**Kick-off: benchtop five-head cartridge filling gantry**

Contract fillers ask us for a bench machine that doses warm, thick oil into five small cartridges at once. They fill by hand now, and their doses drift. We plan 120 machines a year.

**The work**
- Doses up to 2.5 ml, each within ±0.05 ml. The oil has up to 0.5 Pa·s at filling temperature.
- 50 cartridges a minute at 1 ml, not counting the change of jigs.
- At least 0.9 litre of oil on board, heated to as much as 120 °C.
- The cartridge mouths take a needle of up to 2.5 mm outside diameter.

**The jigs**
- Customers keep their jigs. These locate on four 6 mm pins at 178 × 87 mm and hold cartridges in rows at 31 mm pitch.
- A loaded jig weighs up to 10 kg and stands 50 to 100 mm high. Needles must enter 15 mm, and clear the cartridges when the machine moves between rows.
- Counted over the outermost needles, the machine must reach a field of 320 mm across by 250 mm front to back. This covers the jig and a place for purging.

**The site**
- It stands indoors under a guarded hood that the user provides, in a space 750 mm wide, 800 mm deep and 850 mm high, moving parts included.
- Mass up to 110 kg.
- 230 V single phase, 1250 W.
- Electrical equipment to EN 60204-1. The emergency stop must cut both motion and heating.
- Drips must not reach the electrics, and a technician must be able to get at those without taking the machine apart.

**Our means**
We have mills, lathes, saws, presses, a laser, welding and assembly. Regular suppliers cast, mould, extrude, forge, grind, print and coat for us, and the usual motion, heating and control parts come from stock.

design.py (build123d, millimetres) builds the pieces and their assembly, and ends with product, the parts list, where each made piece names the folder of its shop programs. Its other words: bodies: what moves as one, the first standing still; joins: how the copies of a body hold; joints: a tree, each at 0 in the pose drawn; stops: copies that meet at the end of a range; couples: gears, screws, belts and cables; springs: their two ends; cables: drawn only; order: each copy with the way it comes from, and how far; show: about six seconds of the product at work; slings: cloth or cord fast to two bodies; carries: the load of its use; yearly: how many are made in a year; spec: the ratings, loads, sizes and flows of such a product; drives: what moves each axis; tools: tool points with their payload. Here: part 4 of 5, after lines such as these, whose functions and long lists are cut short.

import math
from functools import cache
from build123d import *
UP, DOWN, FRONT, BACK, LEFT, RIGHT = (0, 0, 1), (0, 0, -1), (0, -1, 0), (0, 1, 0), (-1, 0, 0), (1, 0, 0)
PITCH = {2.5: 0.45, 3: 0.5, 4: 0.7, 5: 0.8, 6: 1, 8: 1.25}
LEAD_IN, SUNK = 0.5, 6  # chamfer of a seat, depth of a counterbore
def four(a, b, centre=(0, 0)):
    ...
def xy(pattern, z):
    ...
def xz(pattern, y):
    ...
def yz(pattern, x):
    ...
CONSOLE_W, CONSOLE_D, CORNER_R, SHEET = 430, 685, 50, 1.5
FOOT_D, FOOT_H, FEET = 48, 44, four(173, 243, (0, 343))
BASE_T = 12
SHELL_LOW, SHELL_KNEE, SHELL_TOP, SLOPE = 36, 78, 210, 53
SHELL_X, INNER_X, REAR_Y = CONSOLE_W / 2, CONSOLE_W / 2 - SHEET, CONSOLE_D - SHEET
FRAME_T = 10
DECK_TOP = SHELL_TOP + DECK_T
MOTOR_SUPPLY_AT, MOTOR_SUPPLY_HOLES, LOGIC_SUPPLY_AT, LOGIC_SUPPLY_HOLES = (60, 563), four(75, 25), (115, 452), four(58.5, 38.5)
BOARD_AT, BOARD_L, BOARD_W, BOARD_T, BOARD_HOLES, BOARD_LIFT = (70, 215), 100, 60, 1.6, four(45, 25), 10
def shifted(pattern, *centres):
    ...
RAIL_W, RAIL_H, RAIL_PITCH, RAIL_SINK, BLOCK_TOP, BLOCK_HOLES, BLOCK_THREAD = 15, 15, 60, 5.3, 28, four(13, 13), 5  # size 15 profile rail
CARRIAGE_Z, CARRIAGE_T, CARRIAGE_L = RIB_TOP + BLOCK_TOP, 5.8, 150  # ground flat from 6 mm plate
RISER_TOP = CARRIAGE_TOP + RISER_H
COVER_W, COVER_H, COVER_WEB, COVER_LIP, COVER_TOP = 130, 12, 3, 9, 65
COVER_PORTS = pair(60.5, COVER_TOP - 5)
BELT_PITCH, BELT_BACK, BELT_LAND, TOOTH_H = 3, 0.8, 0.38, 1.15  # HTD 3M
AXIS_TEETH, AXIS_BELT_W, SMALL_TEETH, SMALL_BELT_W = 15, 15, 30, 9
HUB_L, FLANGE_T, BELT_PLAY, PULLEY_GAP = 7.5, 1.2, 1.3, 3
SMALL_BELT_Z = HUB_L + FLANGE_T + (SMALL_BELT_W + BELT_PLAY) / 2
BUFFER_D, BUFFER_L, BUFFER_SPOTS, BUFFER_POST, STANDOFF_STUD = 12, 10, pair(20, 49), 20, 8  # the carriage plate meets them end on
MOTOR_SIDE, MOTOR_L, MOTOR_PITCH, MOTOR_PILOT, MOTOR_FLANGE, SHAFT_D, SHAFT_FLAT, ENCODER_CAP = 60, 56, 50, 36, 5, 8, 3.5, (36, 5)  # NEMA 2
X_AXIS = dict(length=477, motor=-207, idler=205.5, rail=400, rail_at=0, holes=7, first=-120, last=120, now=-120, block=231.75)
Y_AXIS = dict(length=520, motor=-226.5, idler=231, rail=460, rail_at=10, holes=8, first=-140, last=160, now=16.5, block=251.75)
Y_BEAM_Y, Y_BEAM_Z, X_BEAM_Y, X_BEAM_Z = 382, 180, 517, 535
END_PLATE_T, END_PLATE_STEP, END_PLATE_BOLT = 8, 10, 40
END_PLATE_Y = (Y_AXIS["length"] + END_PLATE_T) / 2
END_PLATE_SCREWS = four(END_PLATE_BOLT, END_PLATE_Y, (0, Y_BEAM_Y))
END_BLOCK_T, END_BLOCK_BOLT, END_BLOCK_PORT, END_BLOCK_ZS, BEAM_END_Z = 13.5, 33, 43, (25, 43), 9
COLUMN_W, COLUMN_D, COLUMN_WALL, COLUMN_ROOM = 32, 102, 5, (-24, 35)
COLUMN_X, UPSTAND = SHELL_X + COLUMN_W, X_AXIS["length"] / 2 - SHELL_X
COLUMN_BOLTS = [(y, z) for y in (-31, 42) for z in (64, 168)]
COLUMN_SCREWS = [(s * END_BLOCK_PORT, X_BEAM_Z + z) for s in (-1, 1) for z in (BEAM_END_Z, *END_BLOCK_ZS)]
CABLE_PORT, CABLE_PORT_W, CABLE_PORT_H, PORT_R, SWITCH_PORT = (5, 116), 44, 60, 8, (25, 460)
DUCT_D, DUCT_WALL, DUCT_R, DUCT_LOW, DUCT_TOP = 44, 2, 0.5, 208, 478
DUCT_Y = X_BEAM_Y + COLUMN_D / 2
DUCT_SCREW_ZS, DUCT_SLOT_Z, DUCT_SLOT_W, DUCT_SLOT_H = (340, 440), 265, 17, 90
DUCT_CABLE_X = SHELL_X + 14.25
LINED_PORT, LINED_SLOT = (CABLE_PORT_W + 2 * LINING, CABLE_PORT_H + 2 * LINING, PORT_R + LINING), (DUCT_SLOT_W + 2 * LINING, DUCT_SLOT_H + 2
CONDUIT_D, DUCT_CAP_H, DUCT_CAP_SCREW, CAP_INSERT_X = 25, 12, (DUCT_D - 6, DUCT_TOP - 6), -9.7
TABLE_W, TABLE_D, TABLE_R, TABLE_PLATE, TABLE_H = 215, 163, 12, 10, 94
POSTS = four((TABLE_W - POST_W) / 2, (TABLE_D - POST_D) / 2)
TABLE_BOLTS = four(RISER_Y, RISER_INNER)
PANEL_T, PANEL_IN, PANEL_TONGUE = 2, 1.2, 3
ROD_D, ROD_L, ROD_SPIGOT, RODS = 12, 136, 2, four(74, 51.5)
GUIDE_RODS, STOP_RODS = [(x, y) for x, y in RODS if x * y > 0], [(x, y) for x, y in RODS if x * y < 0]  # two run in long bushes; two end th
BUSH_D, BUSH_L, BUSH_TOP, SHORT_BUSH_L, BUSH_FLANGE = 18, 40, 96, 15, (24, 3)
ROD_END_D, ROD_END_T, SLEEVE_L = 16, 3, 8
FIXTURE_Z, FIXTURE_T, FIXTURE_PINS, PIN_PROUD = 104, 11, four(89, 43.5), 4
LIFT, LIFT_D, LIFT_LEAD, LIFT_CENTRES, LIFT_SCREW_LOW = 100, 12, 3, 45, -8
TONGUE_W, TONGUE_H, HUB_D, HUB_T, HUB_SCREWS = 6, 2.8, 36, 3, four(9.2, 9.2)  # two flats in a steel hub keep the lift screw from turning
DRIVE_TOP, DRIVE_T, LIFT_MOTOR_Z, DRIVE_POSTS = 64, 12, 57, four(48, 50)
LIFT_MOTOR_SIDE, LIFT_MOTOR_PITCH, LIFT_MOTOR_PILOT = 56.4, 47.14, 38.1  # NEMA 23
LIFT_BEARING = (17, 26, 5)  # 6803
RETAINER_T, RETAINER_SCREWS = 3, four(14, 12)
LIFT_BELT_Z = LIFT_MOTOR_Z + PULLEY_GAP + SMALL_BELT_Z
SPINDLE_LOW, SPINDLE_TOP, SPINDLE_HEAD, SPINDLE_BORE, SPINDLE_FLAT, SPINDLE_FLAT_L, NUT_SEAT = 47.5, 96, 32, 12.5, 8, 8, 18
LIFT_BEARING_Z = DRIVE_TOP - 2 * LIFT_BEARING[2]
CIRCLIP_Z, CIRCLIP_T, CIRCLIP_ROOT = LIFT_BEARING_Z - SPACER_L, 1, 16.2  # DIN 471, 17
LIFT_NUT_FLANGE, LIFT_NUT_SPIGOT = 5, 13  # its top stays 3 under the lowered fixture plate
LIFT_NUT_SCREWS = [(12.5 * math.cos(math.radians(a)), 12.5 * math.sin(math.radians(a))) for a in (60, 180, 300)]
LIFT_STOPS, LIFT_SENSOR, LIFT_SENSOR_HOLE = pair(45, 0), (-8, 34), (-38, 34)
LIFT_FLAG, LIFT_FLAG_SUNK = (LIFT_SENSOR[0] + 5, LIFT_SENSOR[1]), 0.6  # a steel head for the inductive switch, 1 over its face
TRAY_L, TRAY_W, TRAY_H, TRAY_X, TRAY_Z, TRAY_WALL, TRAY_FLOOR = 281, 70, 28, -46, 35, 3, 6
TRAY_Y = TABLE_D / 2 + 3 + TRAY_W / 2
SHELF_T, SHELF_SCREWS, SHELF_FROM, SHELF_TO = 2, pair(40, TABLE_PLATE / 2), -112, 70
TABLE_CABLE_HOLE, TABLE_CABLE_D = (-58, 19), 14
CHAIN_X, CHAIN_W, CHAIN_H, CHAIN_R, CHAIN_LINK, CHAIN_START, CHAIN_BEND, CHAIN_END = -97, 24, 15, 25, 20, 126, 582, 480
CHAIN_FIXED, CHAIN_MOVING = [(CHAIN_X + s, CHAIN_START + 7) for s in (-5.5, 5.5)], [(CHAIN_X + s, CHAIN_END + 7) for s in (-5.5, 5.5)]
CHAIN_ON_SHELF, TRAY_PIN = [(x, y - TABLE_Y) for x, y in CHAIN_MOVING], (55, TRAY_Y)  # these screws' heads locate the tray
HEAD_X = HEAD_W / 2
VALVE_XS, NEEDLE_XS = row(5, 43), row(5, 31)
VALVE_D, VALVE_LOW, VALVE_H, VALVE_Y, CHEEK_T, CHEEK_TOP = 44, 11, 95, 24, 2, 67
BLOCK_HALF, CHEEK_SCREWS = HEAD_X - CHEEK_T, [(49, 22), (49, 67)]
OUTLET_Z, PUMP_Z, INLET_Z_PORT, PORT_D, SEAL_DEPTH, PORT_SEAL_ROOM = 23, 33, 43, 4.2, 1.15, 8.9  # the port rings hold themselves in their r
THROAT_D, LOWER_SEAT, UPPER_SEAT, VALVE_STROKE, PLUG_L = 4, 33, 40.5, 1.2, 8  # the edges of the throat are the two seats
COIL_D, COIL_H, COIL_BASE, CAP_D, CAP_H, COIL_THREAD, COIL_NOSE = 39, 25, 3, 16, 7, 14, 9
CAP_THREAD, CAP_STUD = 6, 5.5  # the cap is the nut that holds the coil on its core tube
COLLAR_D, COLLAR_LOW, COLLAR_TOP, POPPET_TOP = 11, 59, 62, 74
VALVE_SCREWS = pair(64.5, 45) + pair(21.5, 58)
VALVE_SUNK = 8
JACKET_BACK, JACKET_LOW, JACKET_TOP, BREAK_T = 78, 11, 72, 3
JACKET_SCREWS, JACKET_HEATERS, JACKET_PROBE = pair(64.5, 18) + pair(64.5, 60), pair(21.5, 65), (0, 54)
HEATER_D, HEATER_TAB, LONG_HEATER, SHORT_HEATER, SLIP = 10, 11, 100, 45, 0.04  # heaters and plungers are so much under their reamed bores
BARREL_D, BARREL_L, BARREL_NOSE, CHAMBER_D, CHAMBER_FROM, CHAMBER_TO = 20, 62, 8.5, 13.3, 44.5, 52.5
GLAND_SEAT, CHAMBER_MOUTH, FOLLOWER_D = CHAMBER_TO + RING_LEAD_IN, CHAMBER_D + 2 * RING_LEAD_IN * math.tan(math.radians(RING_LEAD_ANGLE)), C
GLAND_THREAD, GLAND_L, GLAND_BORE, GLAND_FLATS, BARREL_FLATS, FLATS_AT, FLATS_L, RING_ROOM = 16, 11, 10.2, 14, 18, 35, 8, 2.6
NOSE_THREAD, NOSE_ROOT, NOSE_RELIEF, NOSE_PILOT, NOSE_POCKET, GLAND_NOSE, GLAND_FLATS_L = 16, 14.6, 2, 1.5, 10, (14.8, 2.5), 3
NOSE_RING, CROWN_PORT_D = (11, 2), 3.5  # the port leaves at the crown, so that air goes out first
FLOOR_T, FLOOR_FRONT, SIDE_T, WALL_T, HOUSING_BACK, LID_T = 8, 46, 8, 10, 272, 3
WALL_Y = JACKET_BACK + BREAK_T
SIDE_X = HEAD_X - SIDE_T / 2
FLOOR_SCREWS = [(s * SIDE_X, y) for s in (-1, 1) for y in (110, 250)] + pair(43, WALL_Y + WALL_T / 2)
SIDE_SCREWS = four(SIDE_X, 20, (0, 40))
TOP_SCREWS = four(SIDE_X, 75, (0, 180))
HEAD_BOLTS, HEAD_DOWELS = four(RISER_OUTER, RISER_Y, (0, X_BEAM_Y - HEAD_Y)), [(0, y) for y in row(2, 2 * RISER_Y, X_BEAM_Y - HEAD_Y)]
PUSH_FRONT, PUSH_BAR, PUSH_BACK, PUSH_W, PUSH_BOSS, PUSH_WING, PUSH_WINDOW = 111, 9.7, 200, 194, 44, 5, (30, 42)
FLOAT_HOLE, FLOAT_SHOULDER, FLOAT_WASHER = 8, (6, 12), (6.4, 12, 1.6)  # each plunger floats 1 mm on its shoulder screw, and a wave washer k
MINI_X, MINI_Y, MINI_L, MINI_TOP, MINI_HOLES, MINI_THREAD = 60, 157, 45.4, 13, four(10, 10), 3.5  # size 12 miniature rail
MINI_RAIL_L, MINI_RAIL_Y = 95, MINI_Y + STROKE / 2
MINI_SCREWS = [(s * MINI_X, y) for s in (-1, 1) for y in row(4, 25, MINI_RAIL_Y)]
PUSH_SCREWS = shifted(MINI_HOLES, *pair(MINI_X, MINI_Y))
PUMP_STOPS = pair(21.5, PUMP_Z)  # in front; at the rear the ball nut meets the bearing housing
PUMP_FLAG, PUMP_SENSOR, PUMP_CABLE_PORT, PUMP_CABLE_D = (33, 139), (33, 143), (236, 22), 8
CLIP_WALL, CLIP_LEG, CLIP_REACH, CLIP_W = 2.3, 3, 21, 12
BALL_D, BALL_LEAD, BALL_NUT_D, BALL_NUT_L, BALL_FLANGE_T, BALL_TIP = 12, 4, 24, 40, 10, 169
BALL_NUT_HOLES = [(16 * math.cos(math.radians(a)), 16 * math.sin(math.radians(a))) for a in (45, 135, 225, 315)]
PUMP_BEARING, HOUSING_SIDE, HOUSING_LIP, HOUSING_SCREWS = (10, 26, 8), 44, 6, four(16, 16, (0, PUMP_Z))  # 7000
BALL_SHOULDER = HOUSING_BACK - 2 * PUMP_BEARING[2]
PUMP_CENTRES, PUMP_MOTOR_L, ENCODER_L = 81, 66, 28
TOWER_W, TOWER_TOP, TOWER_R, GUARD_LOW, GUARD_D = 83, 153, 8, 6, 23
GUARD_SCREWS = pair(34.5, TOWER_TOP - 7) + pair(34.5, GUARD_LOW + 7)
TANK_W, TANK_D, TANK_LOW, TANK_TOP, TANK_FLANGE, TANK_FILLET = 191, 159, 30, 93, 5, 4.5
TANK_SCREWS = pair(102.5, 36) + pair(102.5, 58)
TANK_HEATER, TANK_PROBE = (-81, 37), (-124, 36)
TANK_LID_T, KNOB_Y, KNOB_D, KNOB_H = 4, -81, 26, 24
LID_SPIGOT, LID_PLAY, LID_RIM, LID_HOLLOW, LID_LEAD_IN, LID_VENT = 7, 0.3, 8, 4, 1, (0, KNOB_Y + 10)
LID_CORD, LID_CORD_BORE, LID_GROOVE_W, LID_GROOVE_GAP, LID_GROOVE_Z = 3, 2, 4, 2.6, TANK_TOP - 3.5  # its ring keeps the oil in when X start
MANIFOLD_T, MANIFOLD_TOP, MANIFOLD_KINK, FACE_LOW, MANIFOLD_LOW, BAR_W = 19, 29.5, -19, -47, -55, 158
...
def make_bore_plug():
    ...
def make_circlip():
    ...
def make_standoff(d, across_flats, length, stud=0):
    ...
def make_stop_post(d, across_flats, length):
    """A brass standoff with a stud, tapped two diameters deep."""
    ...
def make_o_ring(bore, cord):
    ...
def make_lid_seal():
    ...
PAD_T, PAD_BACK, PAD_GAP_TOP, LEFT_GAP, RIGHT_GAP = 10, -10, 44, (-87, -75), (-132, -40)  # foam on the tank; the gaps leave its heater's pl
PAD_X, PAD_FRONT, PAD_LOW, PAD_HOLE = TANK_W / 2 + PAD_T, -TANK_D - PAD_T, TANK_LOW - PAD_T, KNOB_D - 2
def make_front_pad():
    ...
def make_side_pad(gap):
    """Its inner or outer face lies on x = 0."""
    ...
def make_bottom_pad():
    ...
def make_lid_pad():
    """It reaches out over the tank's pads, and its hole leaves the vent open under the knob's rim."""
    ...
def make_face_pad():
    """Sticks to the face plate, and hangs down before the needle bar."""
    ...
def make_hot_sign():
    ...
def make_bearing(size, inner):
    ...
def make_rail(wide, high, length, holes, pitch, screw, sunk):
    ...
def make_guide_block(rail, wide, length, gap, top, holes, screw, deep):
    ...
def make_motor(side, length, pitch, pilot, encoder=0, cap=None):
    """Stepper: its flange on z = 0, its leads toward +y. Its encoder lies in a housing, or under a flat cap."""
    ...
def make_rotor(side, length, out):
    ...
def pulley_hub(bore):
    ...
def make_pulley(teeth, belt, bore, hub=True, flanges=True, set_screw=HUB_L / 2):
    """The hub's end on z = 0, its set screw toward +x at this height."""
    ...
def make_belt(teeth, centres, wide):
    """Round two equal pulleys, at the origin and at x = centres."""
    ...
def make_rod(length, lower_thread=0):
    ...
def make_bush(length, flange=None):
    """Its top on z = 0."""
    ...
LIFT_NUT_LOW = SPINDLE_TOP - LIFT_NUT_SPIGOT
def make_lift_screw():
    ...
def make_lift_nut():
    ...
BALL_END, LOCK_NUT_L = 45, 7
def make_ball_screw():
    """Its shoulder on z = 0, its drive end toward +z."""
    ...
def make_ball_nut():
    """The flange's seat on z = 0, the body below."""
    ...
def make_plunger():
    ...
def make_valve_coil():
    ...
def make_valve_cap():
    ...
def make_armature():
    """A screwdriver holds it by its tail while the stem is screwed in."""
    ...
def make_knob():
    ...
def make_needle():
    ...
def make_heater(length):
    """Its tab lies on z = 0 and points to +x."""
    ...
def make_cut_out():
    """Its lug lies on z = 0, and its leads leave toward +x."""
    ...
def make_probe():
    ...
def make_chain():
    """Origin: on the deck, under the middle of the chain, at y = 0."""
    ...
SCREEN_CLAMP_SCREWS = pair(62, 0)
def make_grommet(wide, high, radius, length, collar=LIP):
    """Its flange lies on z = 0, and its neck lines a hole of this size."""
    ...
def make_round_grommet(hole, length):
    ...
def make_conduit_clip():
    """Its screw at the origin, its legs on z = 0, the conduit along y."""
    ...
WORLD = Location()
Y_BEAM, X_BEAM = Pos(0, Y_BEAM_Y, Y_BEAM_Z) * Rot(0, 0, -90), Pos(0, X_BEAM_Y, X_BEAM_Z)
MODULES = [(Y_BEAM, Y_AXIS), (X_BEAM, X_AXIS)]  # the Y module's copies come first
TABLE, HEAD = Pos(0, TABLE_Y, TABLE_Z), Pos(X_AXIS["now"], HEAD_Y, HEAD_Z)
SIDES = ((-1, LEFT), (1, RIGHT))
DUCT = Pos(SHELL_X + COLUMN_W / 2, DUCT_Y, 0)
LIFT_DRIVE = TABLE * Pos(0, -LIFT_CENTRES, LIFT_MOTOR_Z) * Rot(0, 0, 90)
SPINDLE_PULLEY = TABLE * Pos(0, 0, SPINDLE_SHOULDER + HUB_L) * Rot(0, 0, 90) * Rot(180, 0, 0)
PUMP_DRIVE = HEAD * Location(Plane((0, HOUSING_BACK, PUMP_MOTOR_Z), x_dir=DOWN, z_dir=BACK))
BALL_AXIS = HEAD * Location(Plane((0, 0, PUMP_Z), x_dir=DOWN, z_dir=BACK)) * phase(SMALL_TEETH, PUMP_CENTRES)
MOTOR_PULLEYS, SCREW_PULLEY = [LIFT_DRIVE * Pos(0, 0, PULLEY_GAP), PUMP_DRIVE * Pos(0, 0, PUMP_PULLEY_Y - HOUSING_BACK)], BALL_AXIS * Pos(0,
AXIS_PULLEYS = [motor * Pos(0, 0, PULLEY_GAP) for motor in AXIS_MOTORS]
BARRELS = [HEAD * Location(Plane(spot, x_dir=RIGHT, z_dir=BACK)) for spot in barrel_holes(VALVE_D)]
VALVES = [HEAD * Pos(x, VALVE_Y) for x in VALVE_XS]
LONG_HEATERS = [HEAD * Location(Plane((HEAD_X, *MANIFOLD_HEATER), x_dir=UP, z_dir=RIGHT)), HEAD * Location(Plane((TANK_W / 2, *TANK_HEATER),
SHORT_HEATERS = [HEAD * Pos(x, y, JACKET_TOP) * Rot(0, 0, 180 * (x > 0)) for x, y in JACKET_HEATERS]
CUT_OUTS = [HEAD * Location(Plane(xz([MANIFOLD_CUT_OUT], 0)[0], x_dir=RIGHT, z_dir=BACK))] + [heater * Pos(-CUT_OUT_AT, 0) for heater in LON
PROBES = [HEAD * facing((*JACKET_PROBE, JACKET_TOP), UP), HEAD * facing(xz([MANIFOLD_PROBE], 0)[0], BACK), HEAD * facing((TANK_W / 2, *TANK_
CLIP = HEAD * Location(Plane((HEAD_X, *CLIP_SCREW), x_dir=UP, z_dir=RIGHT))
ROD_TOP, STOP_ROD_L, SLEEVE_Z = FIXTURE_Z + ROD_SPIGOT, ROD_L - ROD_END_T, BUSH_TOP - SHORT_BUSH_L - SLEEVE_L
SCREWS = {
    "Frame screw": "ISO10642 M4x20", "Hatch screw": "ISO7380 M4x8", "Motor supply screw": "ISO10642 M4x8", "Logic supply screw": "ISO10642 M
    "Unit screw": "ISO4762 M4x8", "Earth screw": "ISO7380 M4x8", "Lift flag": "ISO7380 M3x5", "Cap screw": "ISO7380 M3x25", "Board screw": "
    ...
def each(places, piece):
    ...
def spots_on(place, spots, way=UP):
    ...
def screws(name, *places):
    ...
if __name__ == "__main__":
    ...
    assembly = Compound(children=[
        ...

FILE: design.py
        *screws("Table screw", spots_on(TABLE, xy(TABLE_BOLTS, TABLE_PLATE))),  # Table screw
        *screws("Head screw", spots_on(HEAD, xy(HEAD_BOLTS, CARRIAGE_Z - RISER_TOP), DOWN)),  # Head screw
        Y_BEAM * make_y_cover(),  # Y cover-1
        *each([Y_BEAM * Rot(0, 0, turn) * Pos(END_PLATE_Y, 0) for turn in (0, 180)], make_end_plate()),  # End plate
        *screws("End plate screw", spots_on(WORLD, xy(END_PLATE_SCREWS, SHELL_TOP), DOWN)),  # End plate screw
        *screws("Y cover screw", *[spots_on(Y_BEAM, yz(COVER_PORTS, s * (END_PLATE_Y + END_PLATE_T / 2)), way) for s, way in SIDES]),  # Y cover screw
        Pos(CHAIN_X, 0, DECK_TOP) * make_chain(),  # Cable chain-1
        *screws("Chain screw", spots_on(WORLD, xy(CHAIN_FIXED, DECK_TOP + 2))),  # Chain screw

        Pos(-SHELL_X, X_BEAM_Y) * make_left_column(),  # Left column-1
        Pos(SHELL_X, X_BEAM_Y) * make_right_column(),  # Right column-1
        *screws("Column bolt", *[spots_on(Pos(0, X_BEAM_Y), yz(COLUMN_BOLTS, s * (COLUMN_X - SUNK)), way) for s, way in SIDES]),  # Column bolt
        *screws("Column screw", *[spots_on(Pos(0, X_BEAM_Y), yz(COLUMN_SCREWS, s * COLUMN_X), way) for s, way in SIDES]),  # Column screw
        *each([place * Pos(s * axis["block"], 0) for place, axis in MODULES for s in (-1, 1)], make_end_block()),  # End block
        *screws("End block screw", *[spots_on(place, xy(four(axis["block"], END_BLOCK_BOLT), COVER_TOP - COVER_WEB - SUNK)) for place, axis in MODULES]),  # End block screw
        X_BEAM * make_x_cover(),  # X cover-1
        *screws("X cover screw", spots_on(X_BEAM, xy(four(X_AXIS["block"], END_BLOCK_PORT), COVER_TOP))),  # X cover screw
        *each([Location(Plane((s * (INNER_X - FRAME_T), X_BEAM_Y + CABLE_PORT[0], CABLE_PORT[1]), x_dir=(0, -s, 0), z_dir=(-s, 0, 0))) for s, way in SIDES], make_grommet(*LINED_PORT, FRAME_T + SHEET)),  # Port grommet
        DUCT * make_duct(),  # Duct-1
        Location(Plane((DUCT_CABLE_X, DUCT_Y + DUCT_WALL, DUCT_SLOT_Z), x_dir=LEFT, z_dir=BACK)) * make_grommet(*LINED_SLOT, DUCT_WALL),  # Duct grommet-1
        *screws("Duct screw", spots_on(DUCT, [(0, DUCT_WALL, z) for z in DUCT_SCREW_ZS], BACK)),  # Duct screw
        DUCT * make_duct_cap(),  # Duct cap-1
        DUCT * facing((CAP_INSERT_X, *DUCT_CAP_SCREW), LEFT) * make_insert(3, 4),  # Cap insert-1
        *screws("Cap screw", spots_on(DUCT, yz([DUCT_CAP_SCREW], COLUMN_W / 2), RIGHT)),  # Cap screw

        TABLE * make_table_bottom(),  # Table bottom-1
        TABLE * make_table_top(),  # Table top-1
        *each([TABLE * Pos(x, y, TABLE_H / 2) * Rot(180 * (y < 0), 180 * (x < 0), 0) for x, y in POSTS], make_corner_post()),  # Corner post
        *screws("Post screw", spots_on(TABLE, xy(POSTS, 0), DOWN), spots_on(TABLE, xy(POSTS, TABLE_H))),  # Post screw
        TABLE * Pos(0, PANEL_IN + PANEL_T / 2 - TABLE_D / 2, TABLE_H / 2 - 0.1) * Rot(90, 0, 0) * make_front_wall(),  # Front wall-1
        TABLE * Pos(0, TABLE_D / 2 - PANEL_IN - PANEL_T / 2, TABLE_H / 2 - 0.1) * Rot(90, 0, 0) * make_back_wall(),  # Back wall-1
        *each([TABLE * Pos(s * (TABLE_W / 2 - PANEL_IN - PANEL_T / 2), 0, TABLE_H / 2 - 0.1) * Rot(90, 90, 0) for s, way in SIDES], make_side_wall()),  # Side wall
        TABLE * make_drive_plate(),  # Drive plate-1
        *each(spots_on(TABLE, xy(DRIVE_POSTS, DRIVE_TOP)), make_standoff(4, 7, TABLE_H - TABLE_PLATE - DRIVE_TOP)),  # Drive spacer
        *screws("Upper spacer screw", spots_on(TABLE, xy(DRIVE_POSTS, TABLE_H))),  # Upper spacer screw
        *screws("Lower spacer screw", spots_on(TABLE, xy(DRIVE_POSTS, DRIVE_TOP - DRIVE_T), DOWN)),  # Lower spacer screw
        *each(spots_on(TABLE, xy(GUIDE_RODS, BUSH_TOP)), make_bush(BUSH_L)),  # Guide bush
        *each(spots_on(TABLE, xy(STOP_RODS, BUSH_TOP)), make_bush(SHORT_BUSH_L, BUSH_FLANGE)),  # Stop bush
        *each(spots_on(TABLE, xy(STOP_RODS, SLEEVE_Z)), ring(ROD_D + 0.5, BUSH_D, SLEEVE_L)),  # Stop sleeve
        *each(spots_on(TABLE, xy(LIFT_STOPS, TABLE_H)), make_stop_post(4, 7, FIXTURE_Z - TABLE_H)),  # Lift stop
        LIFT_DRIVE * make_motor(LIFT_MOTOR_SIDE, MOTOR_L, LIFT_MOTOR_PITCH, LIFT_MOTOR_PILOT),  # Lift motor-1
        LIFT_DRIVE * make_rotor(LIFT_MOTOR_SIDE, MOTOR_L, 21),  # Lift rotor-1
        *each(lift_bearings := [TABLE * Pos(0, 0, LIFT_BEARING_Z + k * LIFT_BEARING[2]) for k in (0, 1)], make_bearing(LIFT_BEARING, False)),  # Spindle bearing
        *each(lift_bearings, make_bearing(LIFT_BEARING, True)),  # Spindle bearing inner
        TABLE * Pos(0, 0, DRIVE_TOP) * make_retainer(),  # Retainer-1
        *screws("Retainer screw", spots_on(TABLE, xy(RETAINER_SCREWS, DRIVE_TOP + RETAINER_T))),  # Retainer screw
        TABLE * make_spindle(),  # Spindle-1
        *each([TABLE * Pos(0, 0, z) for z in (DRIVE_TOP, CIRCLIP_Z)], make_spindle_spacer()),  # Spindle spacer
        TABLE * Pos(0, 0, CIRCLIP_Z - CIRCLIP_T) * make_circlip(),  # Circlip-1
        SPINDLE_PULLEY * make_pulley(SMALL_TEETH, SMALL_BELT_W, SPINDLE_D, hub=False, set_screw=SMALL_BELT_Z),  # Spindle pulley-1
        *each(MOTOR_PULLEYS, make_pulley(SMALL_TEETH, SMALL_BELT_W, SHAFT_D, flanges=False)),  # Motor pulley
        SCREW_PULLEY * make_pulley(SMALL_TEETH, SMALL_BELT_W, SHAFT_D),  # Small pulley-1
        *screws("Set screw", *[spots_on(pulley, [(SHAFT_FLAT + 5, 0, HUB_L / 2)], RIGHT) for pulley in AXIS_PULLEYS + MOTOR_PULLEYS + [SCREW_PULLEY]]),  # Set screw
        *screws("Spindle set screw", spots_on(SPINDLE_PULLEY, [(SPINDLE_FLAT + 4, 0, SMALL_BELT_Z)], RIGHT)),  # Spindle set screw
        LIFT_DRIVE * Pos(0, 0, LIFT_BELT_Z - LIFT_MOTOR_Z) * make_belt(SMALL_TEETH, LIFT_CENTRES, SMALL_BELT_W),  # Lift belt-1
        TABLE * make_lift_nut(),  # Lift nut-1
        *screws("Lift nut screw", spots_on(TABLE, xy(LIFT_NUT_SCREWS, SPINDLE_TOP + LIFT_NUT_FLANGE))),  # Lift nut screw
        TABLE * make_lift_screw(),  # Lift screw-1
        TABLE * Pos(0, 0, FIXTURE_Z) * make_lift_hub(),  # Lift hub-1
        *screws("Hub screw", spots_on(TABLE, xy(HUB_SCREWS, FIXTURE_Z), DOWN)),  # Hub screw
        TABLE * Pos(0, 0, FIXTURE_Z + HUB_T) * ring(4.3, 9, 0.8),  # Tongue washer-1
        *screws("Tongue screw", spots_on(TABLE, [(0, 0, FIXTURE_Z + HUB_T + 0.8)])),  # Tongue screw
        TABLE * make_fixture_plate(),  # Fixture plate-1
        *each(spots_on(TABLE, xy(GUIDE_RODS, ROD_TOP)), make_rod(ROD_L)),  # Guide rod
        *each(spots_on(TABLE, xy(STOP_RODS, ROD_TOP)), make_rod(STOP_ROD_L, 4)),  # Stop rod
        *each(spots_on(TABLE, xy(STOP_RODS, ROD_TOP - ROD_L)), make_rod_end()),  # Rod end
        *screws("Rod end screw", spots_on(TABLE, xy(STOP_RODS, ROD_TOP - ROD_L), DOWN)),  # Rod end screw
        *screws("Fixture screw", spots_on(TABLE, xy(GUIDE_RODS + STOP_RODS, FIXTURE_Z + FIXTURE_T))),  # Fixture screw
        *each(spots_on(TABLE, xy(FIXTURE_PINS, FIXTURE_Z + FIXTURE_T + PIN_PROUD), DOWN), make_dowel(14)),  # Jig pin
        *screws("Lift flag", spots_on(TABLE, xy([LIFT_FLAG], FIXTURE_Z + LIFT_FLAG_SUNK), DOWN)),  # Lift flag
        TABLE * make_shelf(),  # Shelf-1
        TABLE * facing(xz([TABLE_CABLE_HOLE], TABLE_D / 2 + SHELF_T)[0], BACK) * make_round_grommet(TABLE_CABLE_D, SHELF_T + PANEL_IN + PANEL_T),  # Table grommet-1
        *screws("Shelf screw", spots_on(TABLE, xz(SHELF_SCREWS, TABLE_D / 2 + SHELF_T), BACK)),  # Shelf screw
        *screws("Tray pin", spots_on(TABLE, xy(CHAIN_ON_SHELF + [TRAY_PIN], TRAY_Z))),  # Tray pin
        *each(spots_on(TABLE, xy(CHAIN_ON_SHELF, TRAY_Z - SHELF_T - 2) + xy([TRAY_PIN], TRAY_Z - SHELF_T), DOWN), m3_nut),  # Tray nut
        TABLE * Pos(TRAY_X, TRAY_Y, TRAY_Z) * make_tray(),  # Tray-1

        HEAD * make_pump_floor(),  # Pump floor-1
        HEAD * Pos(-SIDE_X, 0) * make_left_pump_side(),  # Left pump side-1
        HEAD * Pos(SIDE_X, 0) * make_right_pump_side(),  # Right pump side-1
        HEAD * facing((HEAD_X, *PUMP_CABLE_PORT), RIGHT) * make_round_grommet(PUMP_CABLE_D, SIDE_T),  # Pump grommet-1
        CLIP * make_conduit_clip(),  # Conduit clip-1
        *screws("Clip screw", [CLIP * Pos(0, 0, CLIP_LEG)]),  # Clip screw
        HEAD * make_pump_wall(),  # Pump wall-1
        *each(spots_on(HEAD, xz(PUMP_STOPS, WALL_Y + WALL_T), BACK), make_stop_post(5, 8, PUSH_FRONT - WALL_Y - WALL_T)),  # Pump stop
        HEAD * make_rear_plate(),  # Rear plate-1
        HEAD * make_pump_cover(),  # Pump cover-1
        HEAD * make_belt_cover(),  # Belt cover-1
        *screws("Floor screw", spots_on(HEAD, xy(FLOOR_SCREWS, 0), DOWN)),  # Floor screw
        *screws("Side screw", spots_on(HEAD, xz(SIDE_SCREWS, WALL_Y), FRONT), spots_on(HEAD, xz(SIDE_SCREWS, HOUSING_BACK + WALL_T), BACK)),  # Side screw
        *screws("Top screw", spots_on(HEAD, xy(TOP_SCREWS, JACKET_TOP + LID_T))),  # Top screw
        *screws("Belt cover screw", spots_on(HEAD, xz(GUARD_SCREWS, HOUSING_BACK + WALL_T + GUARD_D - SUNK), BACK)),  # Belt cover screw
        *each([HEAD * Pos(s * MINI_X, MINI_RAIL_Y, FLOOR_T) * Rot(0, 0, 90) for s, way in SIDES], make_rail(12, 8, MINI_RAIL_L, 4, 25, 3, 4.5)),  # Pump rail
        *each([HEAD * Pos(s * MINI_X, MINI_Y, FLOOR_T) * Rot(0, 0, 90) for s, way in SIDES], make_guide_block((12, 8), 27, MINI_L, 3, MINI_TOP, MINI_HOLES, 3, MINI_THREAD)),  # Pump block
        *screws("Pump rail screw", spots_on(HEAD, xy(MINI_SCREWS, FLOOR_T + 3.5))),  # Pump rail screw
        HEAD * make_push_block(),  # Push block-1
        *screws("Push screw", spots_on(HEAD, xy(PUSH_SCREWS, PUSH_LOW + PUSH_WING))),  # Push screw
        *screws("Flag screw", spots_on(HEAD, xy([PUMP_FLAG], PUSH_LOW), DOWN)),  # Flag screw
        *each(spots_on(HEAD, barrel_holes(PUSH_FRONT), BACK), make_plunger()),  # Plunger
        *each(spots_on(HEAD, barrel_holes(PUSH_FRONT), BACK), make_shoulder_screw(*FLOAT_SHOULDER, 10, 4.5, 5, (3.86, 2.4), 9.5)),  # Plunger screw
        *each(spots_on(HEAD, barrel_holes(PUSH_FRONT + PUSH_BAR), BACK), ring(*FLOAT_WASHER)),  # Plunger washer
        *each(spots_on(HEAD, barrel_holes(PUSH_FRONT + PUSH_BAR + FLOAT_WASHER[2]), BACK), ring(*FLOAT_WASHER[:2], 0.5)),  # Wave washer
        HEAD * Location(Plane((0, PUSH_BACK, PUMP_Z), x_dir=RIGHT, z_dir=BACK)) * make_ball_nut(),  # Ball nut-1
        *screws("Ball nut screw", spots_on(HEAD, xz(shifted(BALL_NUT_HOLES, (0, PUMP_Z)), PUSH_BACK + BALL_FLANGE_T), BACK)),  # Ball nut screw
        BALL_AXIS * Pos(0, 0, BALL_SHOULDER) * make_ball_screw(),  # Ball screw-1
        HEAD * make_bearing_housing(),  # Bearing housing-1
        *screws("Housing screw", spots_on(HEAD, xz(HOUSING_SCREWS, HOUSING_BACK + WALL_T), BACK)),  # Housing screw
        *each(pump_bearings := [BALL_AXIS * Pos(0, 0, BALL_SHOULDER + k * PUMP_BEARING[2]) for k in (0, 1)], make_bearing(PUMP_BEARING, False)),  # Screw bearing
        *each(pump_bearings, make_bearing(PUMP_BEARING, True)),  # Screw bearing inner
        BALL_AXIS * Pos(0, 0, HOUSING_BACK) * make_nut(PUMP_BEARING[0], 13, LOCK_NUT_L),  # Lock nut-1
        PUMP_DRIVE * Rot(0, 0, 180) * make_motor(MOTOR_SIDE, PUMP_MOTOR_L, MOTOR_PITCH, MOTOR_PILOT, ENCODER_L),  # Pump motor-1
        PUMP_DRIVE * make_rotor(MOTOR_SIDE, PUMP_MOTOR_L, 24),  # Pump rotor-1
        MOTOR_PULLEYS[1] * Pos(0, 0, SMALL_BELT_Z) * make_belt(SMALL_TEETH, PUMP_CENTRES, SMALL_BELT_W),  # Pump belt-1
        HEAD * make_heat_break(),  # Heat break-1
        HEAD * make_jacket(),  # Jacket-1
        *screws("Jacket screw", spots_on(HEAD, xz(JACKET_SCREWS, VALVE_D + SUNK), FRONT)),  # Jacket screw
        *each([HEAD * Pos(x, 0) for x in (-HEAD_X, BLOCK_HALF)], make_side_cover()),  # Side cover
        *screws("Side cover screw", *[spots_on(HEAD, yz(CHEEK_SCREWS, s * HEAD_X), way) for s, way in SIDES]),  # Side cover screw
        HEAD * make_valve_block(),  # Valve block-1
        *screws("Valve block screw", spots_on(HEAD, xz(VALVE_SCREWS, VALVE_SUNK), FRONT)),  # Valve block screw
        *each(BARRELS, make_cylinder()),  # Cylinder
        *each([barrel * Pos(0, 0, -(BARREL_NOSE + NOSE_POCKET) / 2) for barrel in BARRELS], make_o_ring(*NOSE_RING)),  # Cylinder seal
        *each([barrel * Pos(0, 0, z) for z in (CHAMBER_FROM + RING_ROOM / 2, CHAMBER_TO - RING_ROOM / 2) for barrel in BARRELS], make_o_ring(9.5, 2)),  # Plunger seal
        *each([barrel * Pos(0, 0, CHAMBER_FROM + RING_ROOM) for barrel in BARRELS], make_seal_spacer()),  # Seal spacer
        *each([barrel * Pos(0, 0, GLAND_SEAT) for barrel in BARRELS], make_gland()),  # Gland
        *each(VALVES, make_poppet()),  # Poppet
        *each(VALVES, make_stem()),  # Stem
        *each([valve * Pos(0, 0, sum(RING_GROOVE) / 2) for valve in VALVES], make_o_ring(RING_ROOT, 1.5)),  # Poppet seal
        *each(spots_on(HEAD, ports(VALVE_LOW, VALVE_Y), DOWN), make_bore_plug()),  # Bore plug
        *each([valve * Pos(0, 0, COLLAR_TOP) for valve in VALVES], make_valve_spring()),  # Valve spring
        *each(coils := [valve * Pos(0, 0, VALVE_H) for valve in VALVES], make_valve_coil()),  # Valve coil
        *each(coils, make_valve_cap()),  # Valve cap
        *each(coils, make_armature()),  # Armature
        *each(spots_on(HEAD, ports(OUTLET_Z, SEAL_DEPTH / 2) + ports(INLET_Z_PORT, SEAL_DEPTH / 2), FRONT), make_o_ring(6, 1.5)),  # Port seal
        HEAD * make_manifold(),  # Manifold-1
        *each([HEAD * channel * Pos(0, 0, -GASKET_DEPTH) for channel in channels()], make_gasket()),  # Gasket
        HEAD * make_face_plate(),  # Face plate-1
        *screws("Long face screw", spots_on(HEAD, xz(FACE_LONG, FACE_Y), FRONT)),  # Long face screw
        *screws("Short face screw", spots_on(HEAD, xz(FACE_SHORT, FACE_Y), FRONT)),  # Short face screw
        HEAD * make_needle_bar(),  # Needle bar-1
        *each([HEAD * Pos(x, NEEDLE_Y) for x in NEEDLE_XS], make_needle()),  # Needle
        *each([HEAD * Pos(x, NEEDLE_Y, MANIFOLD_LOW - SEAL_DEPTH / 2) for x in NEEDLE_XS], make_o_ring(4, 1.5)),  # Needle seal
        *screws("Needle bar screw", spots_on(HEAD, xy(BAR_SCREWS, MANIFOLD_LOW - BAR_H + SUNK), DOWN)),  # Needle bar screw
        HEAD * make_tank(),  # Tank-1

        *screws("Tank screw", spots_on(HEAD, xz(TANK_SCREWS, -TANK_FLANGE), FRONT)),  # Tank screw
        HEAD * make_tank_lid(),  # Tank lid-1
        HEAD * make_lid_pad(),  # Lid pad-1
        HEAD * make_front_pad(),  # Front pad-1
        HEAD * Pos(-PAD_X, 0) * make_side_pad(LEFT_GAP),  # Left pad-1
        HEAD * Pos(TANK_W / 2, 0) * make_side_pad(RIGHT_GAP),  # Right pad-1
        HEAD * make_bottom_pad(),  # Bottom pad-1
        HEAD * make_face_pad(),  # Face pad-1
        HEAD * Location(Plane((0, PAD_FRONT, (TANK_LOW + TANK_TOP) / 2), x_dir=RIGHT, z_dir=FRONT)) * make_hot_sign(),  # Hot sign-1
        HEAD * Pos(0, TANK_ROOM_Y, LID_GROOVE_Z) * make_lid_seal(),  # Lid seal-1
        HEAD * Pos(0, KNOB_Y, TANK_TOP + TANK_LID_T) * make_knob(),  # Knob-1
        *screws("Knob screw", spots_on(HEAD, [(0, KNOB_Y, LID_LOW + LID_HOLLOW)], DOWN)),  # Knob screw
        *each(LONG_HEATERS, make_heater(LONG_HEATER)),  # Long heater
        *each(SHORT_HEATERS, make_heater(SHORT_HEATER)),  # Short heater
        *each(CUT_OUTS, make_cut_out()),  # Thermal cut-out
        *screws("Heater screw", [heater * Pos(HEATER_TAB, 0, 1) for heater in LONG_HEATERS + SHORT_HEATERS], [lug * Pos(0, 0, 1) for lug in CUT_OUTS]),  # Heater screw
        *each(PROBES, make_probe()),  # Temperature probe
        *screws("Heater plug", spots_on(HEAD, yz([TANK_HEATER], -TANK_W / 2 - 2), LEFT)),  # Heater plug
    ])


# ================================================================ product
def named(name, first=1, last=None):
    return [f"{name}-{k}" for k in range(first, (last or first) + 1)]


def every(name, count):
    return named(name, 1, count)


def one(*names):
    return [f"{name}-1" for name in names]


def put(copies, way=UP, travel=60, **more):
    return {"put": copies, "from": list(way), "travel": travel, **more}


def group(name, *steps):
    return {"group": name, "steps": [step for item in steps for step in (item if isinstance(item, list) else [item])]}


def thread(d, start, end, male=False, pitch=None):
    return {"male": male, "d": d, "pitch": pitch or PITCH[d], "from": list(start), "to": list(end)}


def tapped(d, pattern, z0, z1):
    return [thread(d, (*spot, z0), (*spot, z1)) for spot in pattern]


def made(name, material, finish, **more):
    return {name: {"folder": name.lower().replace(" ", "_"), "material": material, "finish": finish, **more}}


def bought(name, finish, material, grams, **more):
    return {"bought": name, "finish": finish, "material": material, "grams": grams, **more}


def point(place, x=0, y=0, z=0):
    return [round(v, 3) for v in (place * Pos(x, y, z)).position]


ALUMINIUM, PROFILE, SHEET_ALUMINIUM, STEEL, STAINLESS = "aluminium 6061-T6", "aluminium 6063-T6", "aluminium 5052-H32", "mild steel S235", "stainless steel 316"
GOLD, WHITE, BLACK = "#d6c196 anodised aluminium", "#e6ebf4 paint", "black plastic"
GOLD_PLATES = ("End plate", "End block", "Riser", "Table bottom", "Table top", "Fixture plate", "Pump floor", "Left pump side", "Right pump side", "Pump wall", "Rear plate", "Pump cover", "Belt cover", "Jacket", "Manifold",
               "Face plate", "Needle bar", "Tank", "Tank lid")
MADE = [made("Deck", ALUMINIUM, "#bb9c62 anodised aluminium"), *[made(name, ALUMINIUM, GOLD) for name in GOLD_PLATES],
        *[made(name, PROFILE, GOLD) for name in ("X beam", "Y beam", "X cover", "Y cover", "Left column", "Right column", "Duct", "Corner post")],
        *[made(name, SHEET_ALUMINIUM, GOLD) for name in ("Front wall", "Back wall", "Side wall", "Shelf", "Side cover")],
        *[made(name, ALUMINIUM, "aluminium") for name in ("Drive plate", "Bearing housing", "Push block")], *[made(name, SHEET_ALUMINIUM, "aluminium") for name in ("Base plate", "Backplate")], made("Hatch", "steel DC01", "zinc steel"),
        *[made(name, STEEL, "zinc steel") for name in ("Side frame", "Cross member", "Retainer", "Lift hub", "Rod end")], made("Carriage plate", STEEL, "#cdb47c zinc steel"),
        *[made(name, "steel DC01", WHITE) for name in ("Shell", "Front panel", "Rear panel")],
        *[made(name, "stainless steel 303", "stainless steel") for name in ("Spindle", "Spindle spacer")],
        made("Valve block", STAINLESS, "stainless steel", threads=[thread(NOSE_THREAD, (x, VALVE_D, PUMP_Z), (x, VALVE_D - NOSE_POCKET + 1.6, PUMP_Z), pitch=1) for x in VALVE_XS]),
        made("Cylinder", STAINLESS, "stainless steel", threads=[thread(NOSE_THREAD, (0, 0, NOSE_PILOT - BARREL_NOSE), (0, 0, -NOSE_RELIEF), True, 1), thread(GLAND_THREAD, (0, 0, BARREL_L), (0, 0, GLAND_SEAT + 2), pitch=1)]),
        made("Poppet", STAINLESS, "stainless steel", threads=tapped(STEM_THREAD, [(0, 0)], NOSE_Z, NOSE_Z + STEM_STUD + 1)),
        made("Stem", STAINLESS, "stainless steel", threads=[thread(STEM_THREAD, (0, 0, NOSE_Z + STEM_RELIEF[1]), (0, 0, NOSE_Z + STEM_STUD), True)]),
        made("Gland", STAINLESS, "stainless steel", threads=[thread(GLAND_THREAD, (0, 0, 2.5), (0, 0, GLAND_L), True, 1)]),
        made("Valve spring", "stainless steel 304", "stainless steel"), made("Seal spacer", "PTFE", "white plastic"),
        made("Gasket", "rubber FKM", "black rubber"), made("Heat break", "phenolic laminate", "#c9b48a plastic"), made("Tray", "acetal (POM)", "white plastic"),
        *[made(name, "PA12", BLACK) for name in ("Belt clamp", "Duct cap", "Switch post")], made("Valve board", "FR4", "green plastic")]

Y_RAIL, X_RAIL = (f"profile rail and carriage 15, standard, {axis['rail']} long, two carriages, 11.4 kN" for axis in (Y_AXIS, X_AXIS))
MINI_RAIL = f"profile rail and carriage miniature 12, long, {MINI_RAIL_L} long, 3.72 kN"
AXIS_MOTOR, PUMP_MOTOR = "closed-loop stepper motor NEMA 24, 60 x 56, with encoder, D shaft 8, 1.2 N m, 3 A, rotor 400 g cm2", "closed-loop stepper motor NEMA 24, 60 x 66, with encoder, D shaft 8, 2 N m, 4 A"
LIFT_MOTOR, CONNECTOR = "NEMA stepper motor 23, 56 x 56, D shaft 8, 1.2 N m, 2.8 A", "keyed and latching multipole connector, 250 V 10 A, flanged socket and cable plug"
MAINS_CONNECTOR = "keyed and latching multipole connector, mains coding, touch-proof, 250 V 10 A, flanged socket and cable plug"
IDLER, BALL_SCREW = f"toothed idler HTD 3M, {AXIS_TEETH} teeth, 15 mm belt, on two ball bearings, bore 5", "ball screw and nut 12 x 4, thread 87 long, 8.8 kN"
LEAD_SCREW = "lead screw Tr12 x 3, cut to length, its end with two flats and tapped M4, with flanged bronze nut 18 x 18"
SOLENOID, FAN_NAME, SCREEN_NAME = "dry push-pull solenoid 24 V 24 W, 50 % duty, class H, 28 N hot at 1.2 mm, M14 x 1 nose", "axial fan 80 x 80 x 25, 24 V 2 W, 64 m3/h", "touchscreen panel 4.3 inch, 24 V 4 W, RS-485, with two clamps"
POWER, RESET, START, STOP = ("metal latching push switch 22 mm, two-pole, 250 V 10 A, with earth terminal", "industrial push button 22 mm, momentary, blue, 2 NO", "industrial push button 22 mm, momentary, green, 1 NO",
                             "mushroom emergency stop switch LA38, 22 mm, yellow collar, turn to release, two NC contacts")
BARREL_THREAD = [thread(22, (0, 0, 0), (0, 0, -14), True, 1.5)]
THRUST_BEARING = "angular contact ball bearing 7000 B, 10 x 26 x 8, of a matched pair"


def hub_thread(bore):
    return [thread(4, (bore / 2, 0, HUB_L / 2), (pulley_hub(bore) / 2, 0, HUB_L / 2))]


def standoff(d, length, across_flats, grams):
    return bought(f"male-female hexagon standoff M{d} x {length} + {STANDOFF_STUD}, {across_flats} across flats, brass", "brass", "brass", grams,
                  threads=[thread(d, (0, 0, -1.5 * PITCH[d]), (0, 0, -STANDOFF_STUD), True), *tapped(d, [(0, 0)], length, length - 2 * d)])


def belt_piece(teeth, centres, wide):
    length = 2 * centres + teeth * BELT_PITCH
    return bought(f"timing belt HTD 3M, {wide} wide, endless, {length:g} long", "black rubber", "rubber", round(0.0028 * length * wide, 1), flexible=True)


def seal(size):
    return {"bought": f"O-ring {size}, FKM", "finish": "black rubber", "material": "rubber FKM", "grams": 0.2}


BOUGHT = {
    **{name: {"bought": size, "finish": "blackened steel" if size.startswith("ISO4762") and name not in ("Motor screw", "Column bolt") or name == "Lift flag" else "stainless steel"} for name, size in SCREWS.items()},
    "Fan nut": {"bought": "ISO10511 M4"}, "Earth nut": {"bought": "ISO10511 M4"}, "Inlet nut": {"bought": "ISO10511 M3"}, "Idler nut": {"bought": "ISO7040 M5"}, "Jig pin": {"bought": "ISO2338 6x14"},
    "Clamp insert": {"bought": "INSERT M4x6"}, "Cap insert": {"bought": "INSERT M3x4"}, "Tray nut": {"bought": "ISO10511 M3"}, "Motor nut": {"bought": "ISO4032 M4"},
    "Dowel": {"bought": "ISO2338 6x16"}, "Block dowel": {"bought": "ISO2338 6x16"}, "Riser dowel": {"bought": "ISO2338 6x35"},
    "Tongue washer": {"bought": "ISO7089 M4"}, "Plunger washer": {"bought": "ISO7089 M6"}, "Wave washer": {"bought": "DIN137 M6"},
    "Earth washer": bought("serrated lock washer DIN 6798 A, M4", "stainless steel", "stainless steel 304", 0.1),
    "Backplate guide": bought("shoulder screw 5 x 6, M4, 12.9", "blackened steel", "steel", 3.4, threads=[thread(4, (0, 0, -2), (0, 0, -8), True)]),
    "Backplate screw": bought("knurled thumb screw M4 x 12, with collar, head 16 x 9.5", "stainless steel", "stainless steel 303", 8.7, threads=[thread(4, (0, 0, 0), (0, 0, -12), True)]),
    "Plunger screw": bought("shoulder screw 6 x 12, M5, ISO 7379, 12.9", "blackened steel", "steel", 6.4, threads=[thread(5, (0, 0, -2.4), (0, 0, -9.5), True)]),
    "Buffer post": standoff(4, BUFFER_POST, 7, 7.21), "Lift stop": standoff(4, FIXTURE_Z - TABLE_H, 7, 3.61), "Pump stop": standoff(5, PUSH_FRONT - WALL_Y - WALL_T, 8, 9.15),
    "Spindle bearing": {"bought": "BEARING 6803"}, "Spindle bearing inner": {"bought": "BEARING 6803"},
    "Screw bearing": bought(THRUST_BEARING, "ground steel", "bearing steel", 13), "Screw bearing inner": bought(THRUST_BEARING, "ground steel", "bearing steel", 6),
    "Circlip": bought("external circlip DIN 471, 17 x 1", "blackened steel", "spring steel", 0.8, flexible=True),
    "Lock nut": bought("self-locking bearing nut M10 x 1", "blackened steel", "steel", 4, threads=[thread(10, (0, 0, 0), (0, 0, LOCK_NUT_L), pitch=1)]),
    "Panel nut": bought("panel nut M22 x 1.5", "nickel", "brass", 7, threads=[thread(22, (0, 0, 0), (0, 0, 4), pitch=1.5)]),
    "Foot": bought("rubber machine foot 48 x 44 with M8 stud", "black rubber", "rubber", 101, threads=[thread(8, (0, 0, FOOT_H), (0, 0, FOOT_H + BASE_T), True)]),
    "Buffer": bought("polyurethane stop buffer 12 x 10, 90 Shore A, with M4 stud", "black rubber", "TPU", 2, threads=[thread(4, (0, 0, 0), (0, 0, -7), True)]),
    "Stop sleeve": bought("polyurethane buffer sleeve 12.5 x 18 x 8, 90 Shore A", "black rubber", "TPU", 1.3),
    "Board standoff": bought("hexagon standoff M3 x 10, male and female", "brass", "brass", 2, threads=[thread(3, (0, 0, 0), (0, 0, -5), True), *tapped(3, [(0, 0)], BOARD_LIFT, 3)]),
    "Drive spacer": bought("hexagon standoff M4 x 20", "zinc steel", "steel", 4.7, threads=tapped(4, [(0, 0)], TABLE_H - TABLE_PLATE - DRIVE_TOP, 0)),
    "Motor supply": bought("enclosed power supply 48 V 1000 W, 21 A, 240 x 115 x 41", "aluminium", "aluminium", 1740, threads=tapped(4, MOTOR_SUPPLY_HOLES, 0, 5)),
    "Logic supply": bought("enclosed power supply 24 V 150 W, 6.5 A, 159 x 97 x 30", "aluminium", "aluminium", 480, threads=tapped(3, LOGIC_SUPPLY_HOLES, 0, 4)),
    "Stepper driver": bought("stepper driver 20 to 50 V, 5.6 A peak, with encoder input", "black paint", "aluminium", 290),
    "PLC": bought("PLC 24 V 8 W, 4 pulse outputs, 12 inputs, 14 transistor outputs, 3 Pt100 inputs", "light grey plastic", "ABS V0", 420),
    "Heater relay": bought("DC SSR module 60 V 15 A, 24 V DC input, with covered terminals", BLACK, "PBT-GF30 V0", 100),
    "Fuse block": bought("covered fuse block, 3 ways, 58 V DC, with three 7.5 A blade fuses", BLACK, "PBT-GF30 V0", 45),
    "Contactor": bought("contactor 12 A, three poles and 1 NO, coil 24 V DC", "grey plastic", "PA6-GF30 V0", 330),
    "Mains filter": bought("mains filter 250 V 10 A", "nickel", "steel", 180),
    "Terminal strip": bought("barrier terminal strip, 8 ways, 300 V 25 A", BLACK, "PBT-GF30 V0", 70),
    "Earth bar": bought("brass earth terminal bar, 8 ways", "brass", "brass", 80), "Earth stud": bought("weld stud M4 x 10", "bright steel", "mild steel", 1, threads=[thread(4, (0, 0, STUD_FLANGE), (0, 0, STUD_L), True)]),
    "Mains inlet": bought("mains inlet socket IEC C14 with 6.3 A fuse and rocker switch, 250 V, screw lugs", BLACK, "PA6 V0", 30),
    "Earth tag": bought("ring terminal M4, 1.5 mm2", "tin", "copper", 1), "Socket": bought(CONNECTOR, "green plastic", "PA6 V0", 9), "Plug": bought(CONNECTOR, "green plastic", "PA6 V0", 7),
    "Mains socket": bought(MAINS_CONNECTOR, BLACK, "PA6 V0", 9), "Mains plug": bought(MAINS_CONNECTOR, BLACK, "PA6 V0", 7),
    "Touchscreen": bought(SCREEN_NAME, BLACK, "ABS V0", 230, threads=tapped(3, SCREEN_CLAMP_SCREWS, -24, -14)), "Display": bought(SCREEN_NAME, "#0d1420 plastic", "glass", 30),
    "Screen clamp": bought("panel clamp for touchscreen", "zinc steel", "steel", 10),
    "Power switch": bought(POWER, "chrome", "stainless steel", 30, threads=BARREL_THREAD), "Power button": bought(POWER, "stainless steel", "stainless steel", 6),
    "Reset switch": bought(RESET, "chrome", "zinc", 45, threads=BARREL_THREAD), "Reset button": bought(RESET, "#1238c0 plastic", "PC", 3),
    "Start switch": bought(START, "chrome", "zinc", 45, threads=BARREL_THREAD), "Start button": bought(START, "#0e9a62 plastic", "PC", 3),
    "Stop switch": bought(STOP, "#f0a030 plastic", "PA6", 50, threads=BARREL_THREAD), "Stop button": bought(STOP, "#c0281e plastic", "PC", 14),
    "Fan": bought(FAN_NAME, BLACK, "PBT", 60), "Fan wheel": bought(FAN_NAME, BLACK, "PBT", 25), "Fan guard": bought("wire fan guard 80 mm", "chrome", "steel", 16),
    "Y rail": bought(Y_RAIL, "ground steel", "bearing steel", 667), "X rail": bought(X_RAIL, "ground steel", "bearing steel", 580),
    "Y block": bought(Y_RAIL, "ground steel", "bearing steel", 180, threads=tapped(4, BLOCK_HOLES, BLOCK_TOP, BLOCK_TOP - BLOCK_THREAD)),
    "X block": bought(X_RAIL, "ground steel", "bearing steel", 180, threads=tapped(4, BLOCK_HOLES, BLOCK_TOP, BLOCK_TOP - BLOCK_THREAD)),
    "Pump rail": bought(MINI_RAIL, "ground steel", "bearing steel", 62), "Pump block": bought(MINI_RAIL, "ground steel", "bearing steel", 54, threads=tapped(3, MINI_HOLES, MINI_TOP, MINI_TOP - MINI_THREAD)),
    "Axis motor": bought(AXIS_MOTOR, "#26272e paint", "laminated steel", 650), "Axis rotor": bought(AXIS_MOTOR, "ground steel", "steel", 240),
    "Lift motor": bought(LIFT_MOTOR, "#26272e paint", "laminated steel", 520), "Lift rotor": bought(LIFT_MOTOR, "ground steel", "steel", 180),
    "Pump motor": bought(PUMP_MOTOR, "#26272e paint", "laminated steel", 900), "Pump rotor": bought(PUMP_MOTOR, "ground steel", "steel", 300),
    "Axis pulley": bought(f"timing pulley HTD 3M, {AXIS_TEETH} teeth, 15 mm belt, bore 8", "aluminium", "aluminium 6061", 8, threads=hub_thread(SHAFT_D)),
    "Small pulley": bought("timing pulley HTD 3M, 30 teeth, 9 mm belt, bore 8", "aluminium", "aluminium 6061", 22, threads=hub_thread(SHAFT_D)),
    "Motor pulley": bought("timing pulley HTD 3M, 30 teeth, 9 mm belt, bore 8, without flanges", "aluminium", "aluminium 6061", 18, threads=hub_thread(SHAFT_D)),
    "Spindle pulley": bought("timing pulley HTD 3M, 30 teeth, 9 mm belt, bore 17, without hub", "aluminium", "aluminium 6061", 13,
                             threads=[thread(4, (SPINDLE_D / 2, 0, SMALL_BELT_Z), (SPINDLE_D / 2 + 4, 0, SMALL_BELT_Z))]),
    "Idler": bought(IDLER, "aluminium", "aluminium 6061", 6), "Idler sleeve": bought(IDLER, "ground steel", "bearing steel", 8),
    "Y belt": belt_piece(AXIS_TEETH, Y_AXIS["idler"] - Y_AXIS["motor"], AXIS_BELT_W), "X belt": belt_piece(AXIS_TEETH, X_AXIS["idler"] - X_AXIS["motor"], AXIS_BELT_W),
    "Lift belt": belt_piece(SMALL_TEETH, LIFT_CENTRES, SMALL_BELT_W), "Pump belt": belt_piece(SMALL_TEETH, PUMP_CENTRES, SMALL_BELT_W),
    "Home switch": bought("flat inductive proximity switch 8 x 8 x 24, 24 V NPN, 2.5 mm", BLACK, "PBT", 6),
    "Cable chain": bought("cable chain 10 x 19, R25, 640 long, with end brackets", BLACK, "PA6", 134, flexible=True),
    "Port grommet": bought("oblong rubber grommet for a 48 x 64 hole", "black rubber", "rubber NBR", 7), "Duct grommet": bought("oblong rubber grommet for a 21 x 94 hole", "black rubber", "rubber NBR", 2.5),
    "Table grommet": bought("push-in rubber grommet for a 14 hole", "black rubber", "rubber NBR", 0.7), "Deck grommet": bought("oblong rubber grommet with collar, for a 14 x 36 hole", "black rubber", "rubber NBR", 4),
    "Deck seal": bought("self-adhesive sealing strip 12 x 2.4, 521 long, NBR", "black rubber", "rubber NBR", 18), "Lid seal": bought("endless hollow sealing cord 3, wall 0.5, 610 long, FKM", "black rubber", "rubber FKM", 4.5),
    "Pump grommet": bought("push-in rubber grommet for an 8 hole", "black rubber", "rubber NBR", 0.5), "Conduit clip": bought("one-hole holder for corrugated conduit 25, M5", BLACK, "PA6", 4),
    **{f"{name} pad": bought(f"self-adhesive silicone foam pad 10 thick, {size}", "black rubber", "silicone rubber", grams) for name, size, grams in (
        ("Front", "211 x 63", 33), ("Left", "149 x 63, with a notch 12 x 14", 23), ("Right", "149 x 63, with a notch 92 x 14", 20), ("Bottom", "211 x 143", 75),
        ("Lid", "211 x 168, with a hole 24", 88), ("Face", "216 x 92, tapered below", 44))},
    "Hot sign": bought("hot-surface warning label ISO 7010 W017, printed silicone, self-adhesive", "#f0c020 plastic", "silicone rubber", 0.4),
    "Knob": bought("mushroom knob 26 x 24, chrome-plated phenolic, with M5 insert", "chrome", "bakelite", 10, threads=tapped(5, [(0, 0)], 0, 10)),
    "Guide bush": bought("oil-free bronze bush 12 x 18 x 40, with graphite plugs", "bronze", "phosphor bronze", 46),
    "Stop bush": bought("oil-free bronze bush 12 x 18 x 15, flange 24 x 3, with graphite plugs", "bronze", "phosphor bronze", 22),
    "Guide rod": bought(f"hardened and ground shaft 12 h6 x {ROD_L}, one end tapped M5", "chrome", "hardened shaft steel", 118, threads=tapped(5, [(0, 0)], 0, -14)),
    "Stop rod": bought(f"hardened and ground shaft 12 h6 x {STOP_ROD_L}, ends tapped M5 and M4", "chrome", "hardened shaft steel", 114, threads=tapped(5, [(0, 0)], 0, -14) + tapped(4, [(0, 0)], -STOP_ROD_L, 12 - STOP_ROD_L)),
    "Lift screw": bought(LEAD_SCREW, "bright steel", "steel C45", 85,
                         threads=[*tapped(4, [(0, 0)], FIXTURE_Z + TONGUE_H, FIXTURE_Z + TONGUE_H - 13), thread(LIFT_D, (0, 0, LIFT_SCREW_LOW), (0, 0, FIXTURE_Z), True, LIFT_LEAD)]),
    "Lift nut": bought(LEAD_SCREW, "bronze", "phosphor bronze", 44, threads=[thread(LIFT_D, (0, 0, LIFT_NUT_LOW), (0, 0, SPINDLE_TOP + LIFT_NUT_FLANGE), pitch=LIFT_LEAD)]),
    "Ball screw": bought(BALL_SCREW, "bright steel", "bearing steel", 95, threads=[thread(BALL_D, (0, 0, BALL_TIP - BALL_SHOULDER), (0, 0, 0), True, BALL_LEAD), thread(10, (0, 0, 16), (0, 0, 17 + LOCK_NUT_L), True, 1)]),
    "Ball nut": bought(BALL_SCREW, "grey steel", "bearing steel", 137, threads=[thread(BALL_D, (0, 0, BALL_FLANGE_T - BALL_NUT_L), (0, 0, BALL_FLANGE_T), pitch=BALL_LEAD)]),
    "Plunger": bought("zirconia pump plunger 10 x 76, with a steel end tapped M5", "white ceramic", "zirconia ceramic", 35, threads=tapped(5, [(0, 0)], 0, -12)),
    "Valve coil": bought(SOLENOID, "chrome", "steel", 147, threads=[thread(COIL_THREAD, (0, 0, 0), (0, 0, -COIL_NOSE), True, 1), thread(CAP_THREAD, (0, 0, COIL_BASE + COIL_H), (0, 0, COIL_BASE + COIL_H + CAP_STUD), True)]),
    "Valve cap": bought("plastic cap nut M6", BLACK, "PBT", 3, threads=tapped(CAP_THREAD, [(0, 0)], COIL_BASE + COIL_H, COIL_BASE + COIL_H + CAP_STUD + 0.5)),
    "Armature": bought(SOLENOID, "nickel", "steel", 33, threads=[thread(4, (0, 0, POPPET_TOP - VALVE_H), (0, 0, POPPET_TOP - VALVE_H - ARMATURE_STUD), True)]),
    "Bore plug": bought("screw plug M10 x 1 with captive FKM ring", "stainless steel", "stainless steel 316", 8, threads=[thread(10, (0, 0, 0), (0, 0, -PLUG_L), True, 1)]),
    "Cylinder seal": seal("11 x 2"), "Plunger seal": seal("9.5 x 2"), "Poppet seal": seal("5.5 x 1.5"), "Port seal": seal("6 x 1.5"), "Needle seal": seal("4 x 1.5"),
    "Needle": bought("dispensing needle 14 gauge x 48 with plain steel hub", "stainless steel", "stainless steel 316", 4),
    "Long heater": bought("flanged cartridge heater 10 x 100, 48 V 250 W", "stainless steel", "stainless steel 304", 40),
    "Short heater": bought("flanged cartridge heater 10 x 45, 48 V 100 W", "stainless steel", "stainless steel 304", 20),
    "Thermal cut-out": bought("thermal fuse 150 C, 10 A, potted in an M3 lug", "black plastic", "PPS-GF40", 2),
    "Temperature probe": bought("screw-in Pt100 temperature sensor M5", "stainless steel", "stainless steel 304", 5, threads=[thread(5, (0, 0, 0), (0, 0, -8), True)]),
}


def carriage(k):
    """The copies that ride on module k."""
    def part(name, count):
        return named(name, (k - 1) * count + 1, k * count)
    return every("Y block" if k == 1 else "X block", 4) + part("Carriage plate", 1) + part("Block screw", 16) + part("Belt clamp", 1) + part("Clamp insert", 2) + part("Clamp screw", 2) + part("Riser", 2) + part("Block dowel", 2) + part("Riser dowel", 2)


def all_of(**counts):
    return [copy for name, count in counts.items() for copy in every(name.replace("_", " "), count)]


CHANNELS = range(1, len(VALVE_XS) + 1)
BODIES = {
    "frame": one("Base plate"),
    "table": carriage(1) + one("Table bottom", "Table top", "Front wall", "Back wall", "Drive plate", "Retainer", "Shelf", "Table grommet", "Tray", "Lift belt", "Lift motor", "Switch screw") + ["Home switch-3"]
    + named("Motor screw", 9, 12) + all_of(Table_screw=4, Motor_nut=4, Lift_stop=2, Corner_post=4, Post_screw=8, Side_wall=2, Drive_spacer=4, Upper_spacer_screw=4, Lower_spacer_screw=4, Guide_bush=2, Stop_bush=2,
                                           Stop_sleeve=2, Spindle_bearing=2, Retainer_screw=4, Shelf_screw=2, Tray_pin=3, Tray_nut=3),
    "lift": one("Fixture plate", "Lift screw", "Lift flag", "Lift hub", "Tongue washer", "Tongue screw") + all_of(Hub_screw=4, Guide_rod=2, Stop_rod=2, Rod_end=2, Rod_end_screw=2, Fixture_screw=4, Jig_pin=4),
    "lift spindle": one("Spindle", "Circlip", "Spindle pulley", "Spindle set screw", "Lift nut") + all_of(Spindle_spacer=2, Spindle_bearing_inner=2, Lift_nut_screw=3),
    "lift motor": one("Lift rotor", "Motor pulley") + ["Set screw-3"],
    "y motor": one("Axis rotor", "Axis pulley", "Set screw"), "y idler": ["Idler-1"],
    "x motor": ["Axis rotor-2", "Axis pulley-2", "Set screw-2"], "x idler": ["Idler-2"],
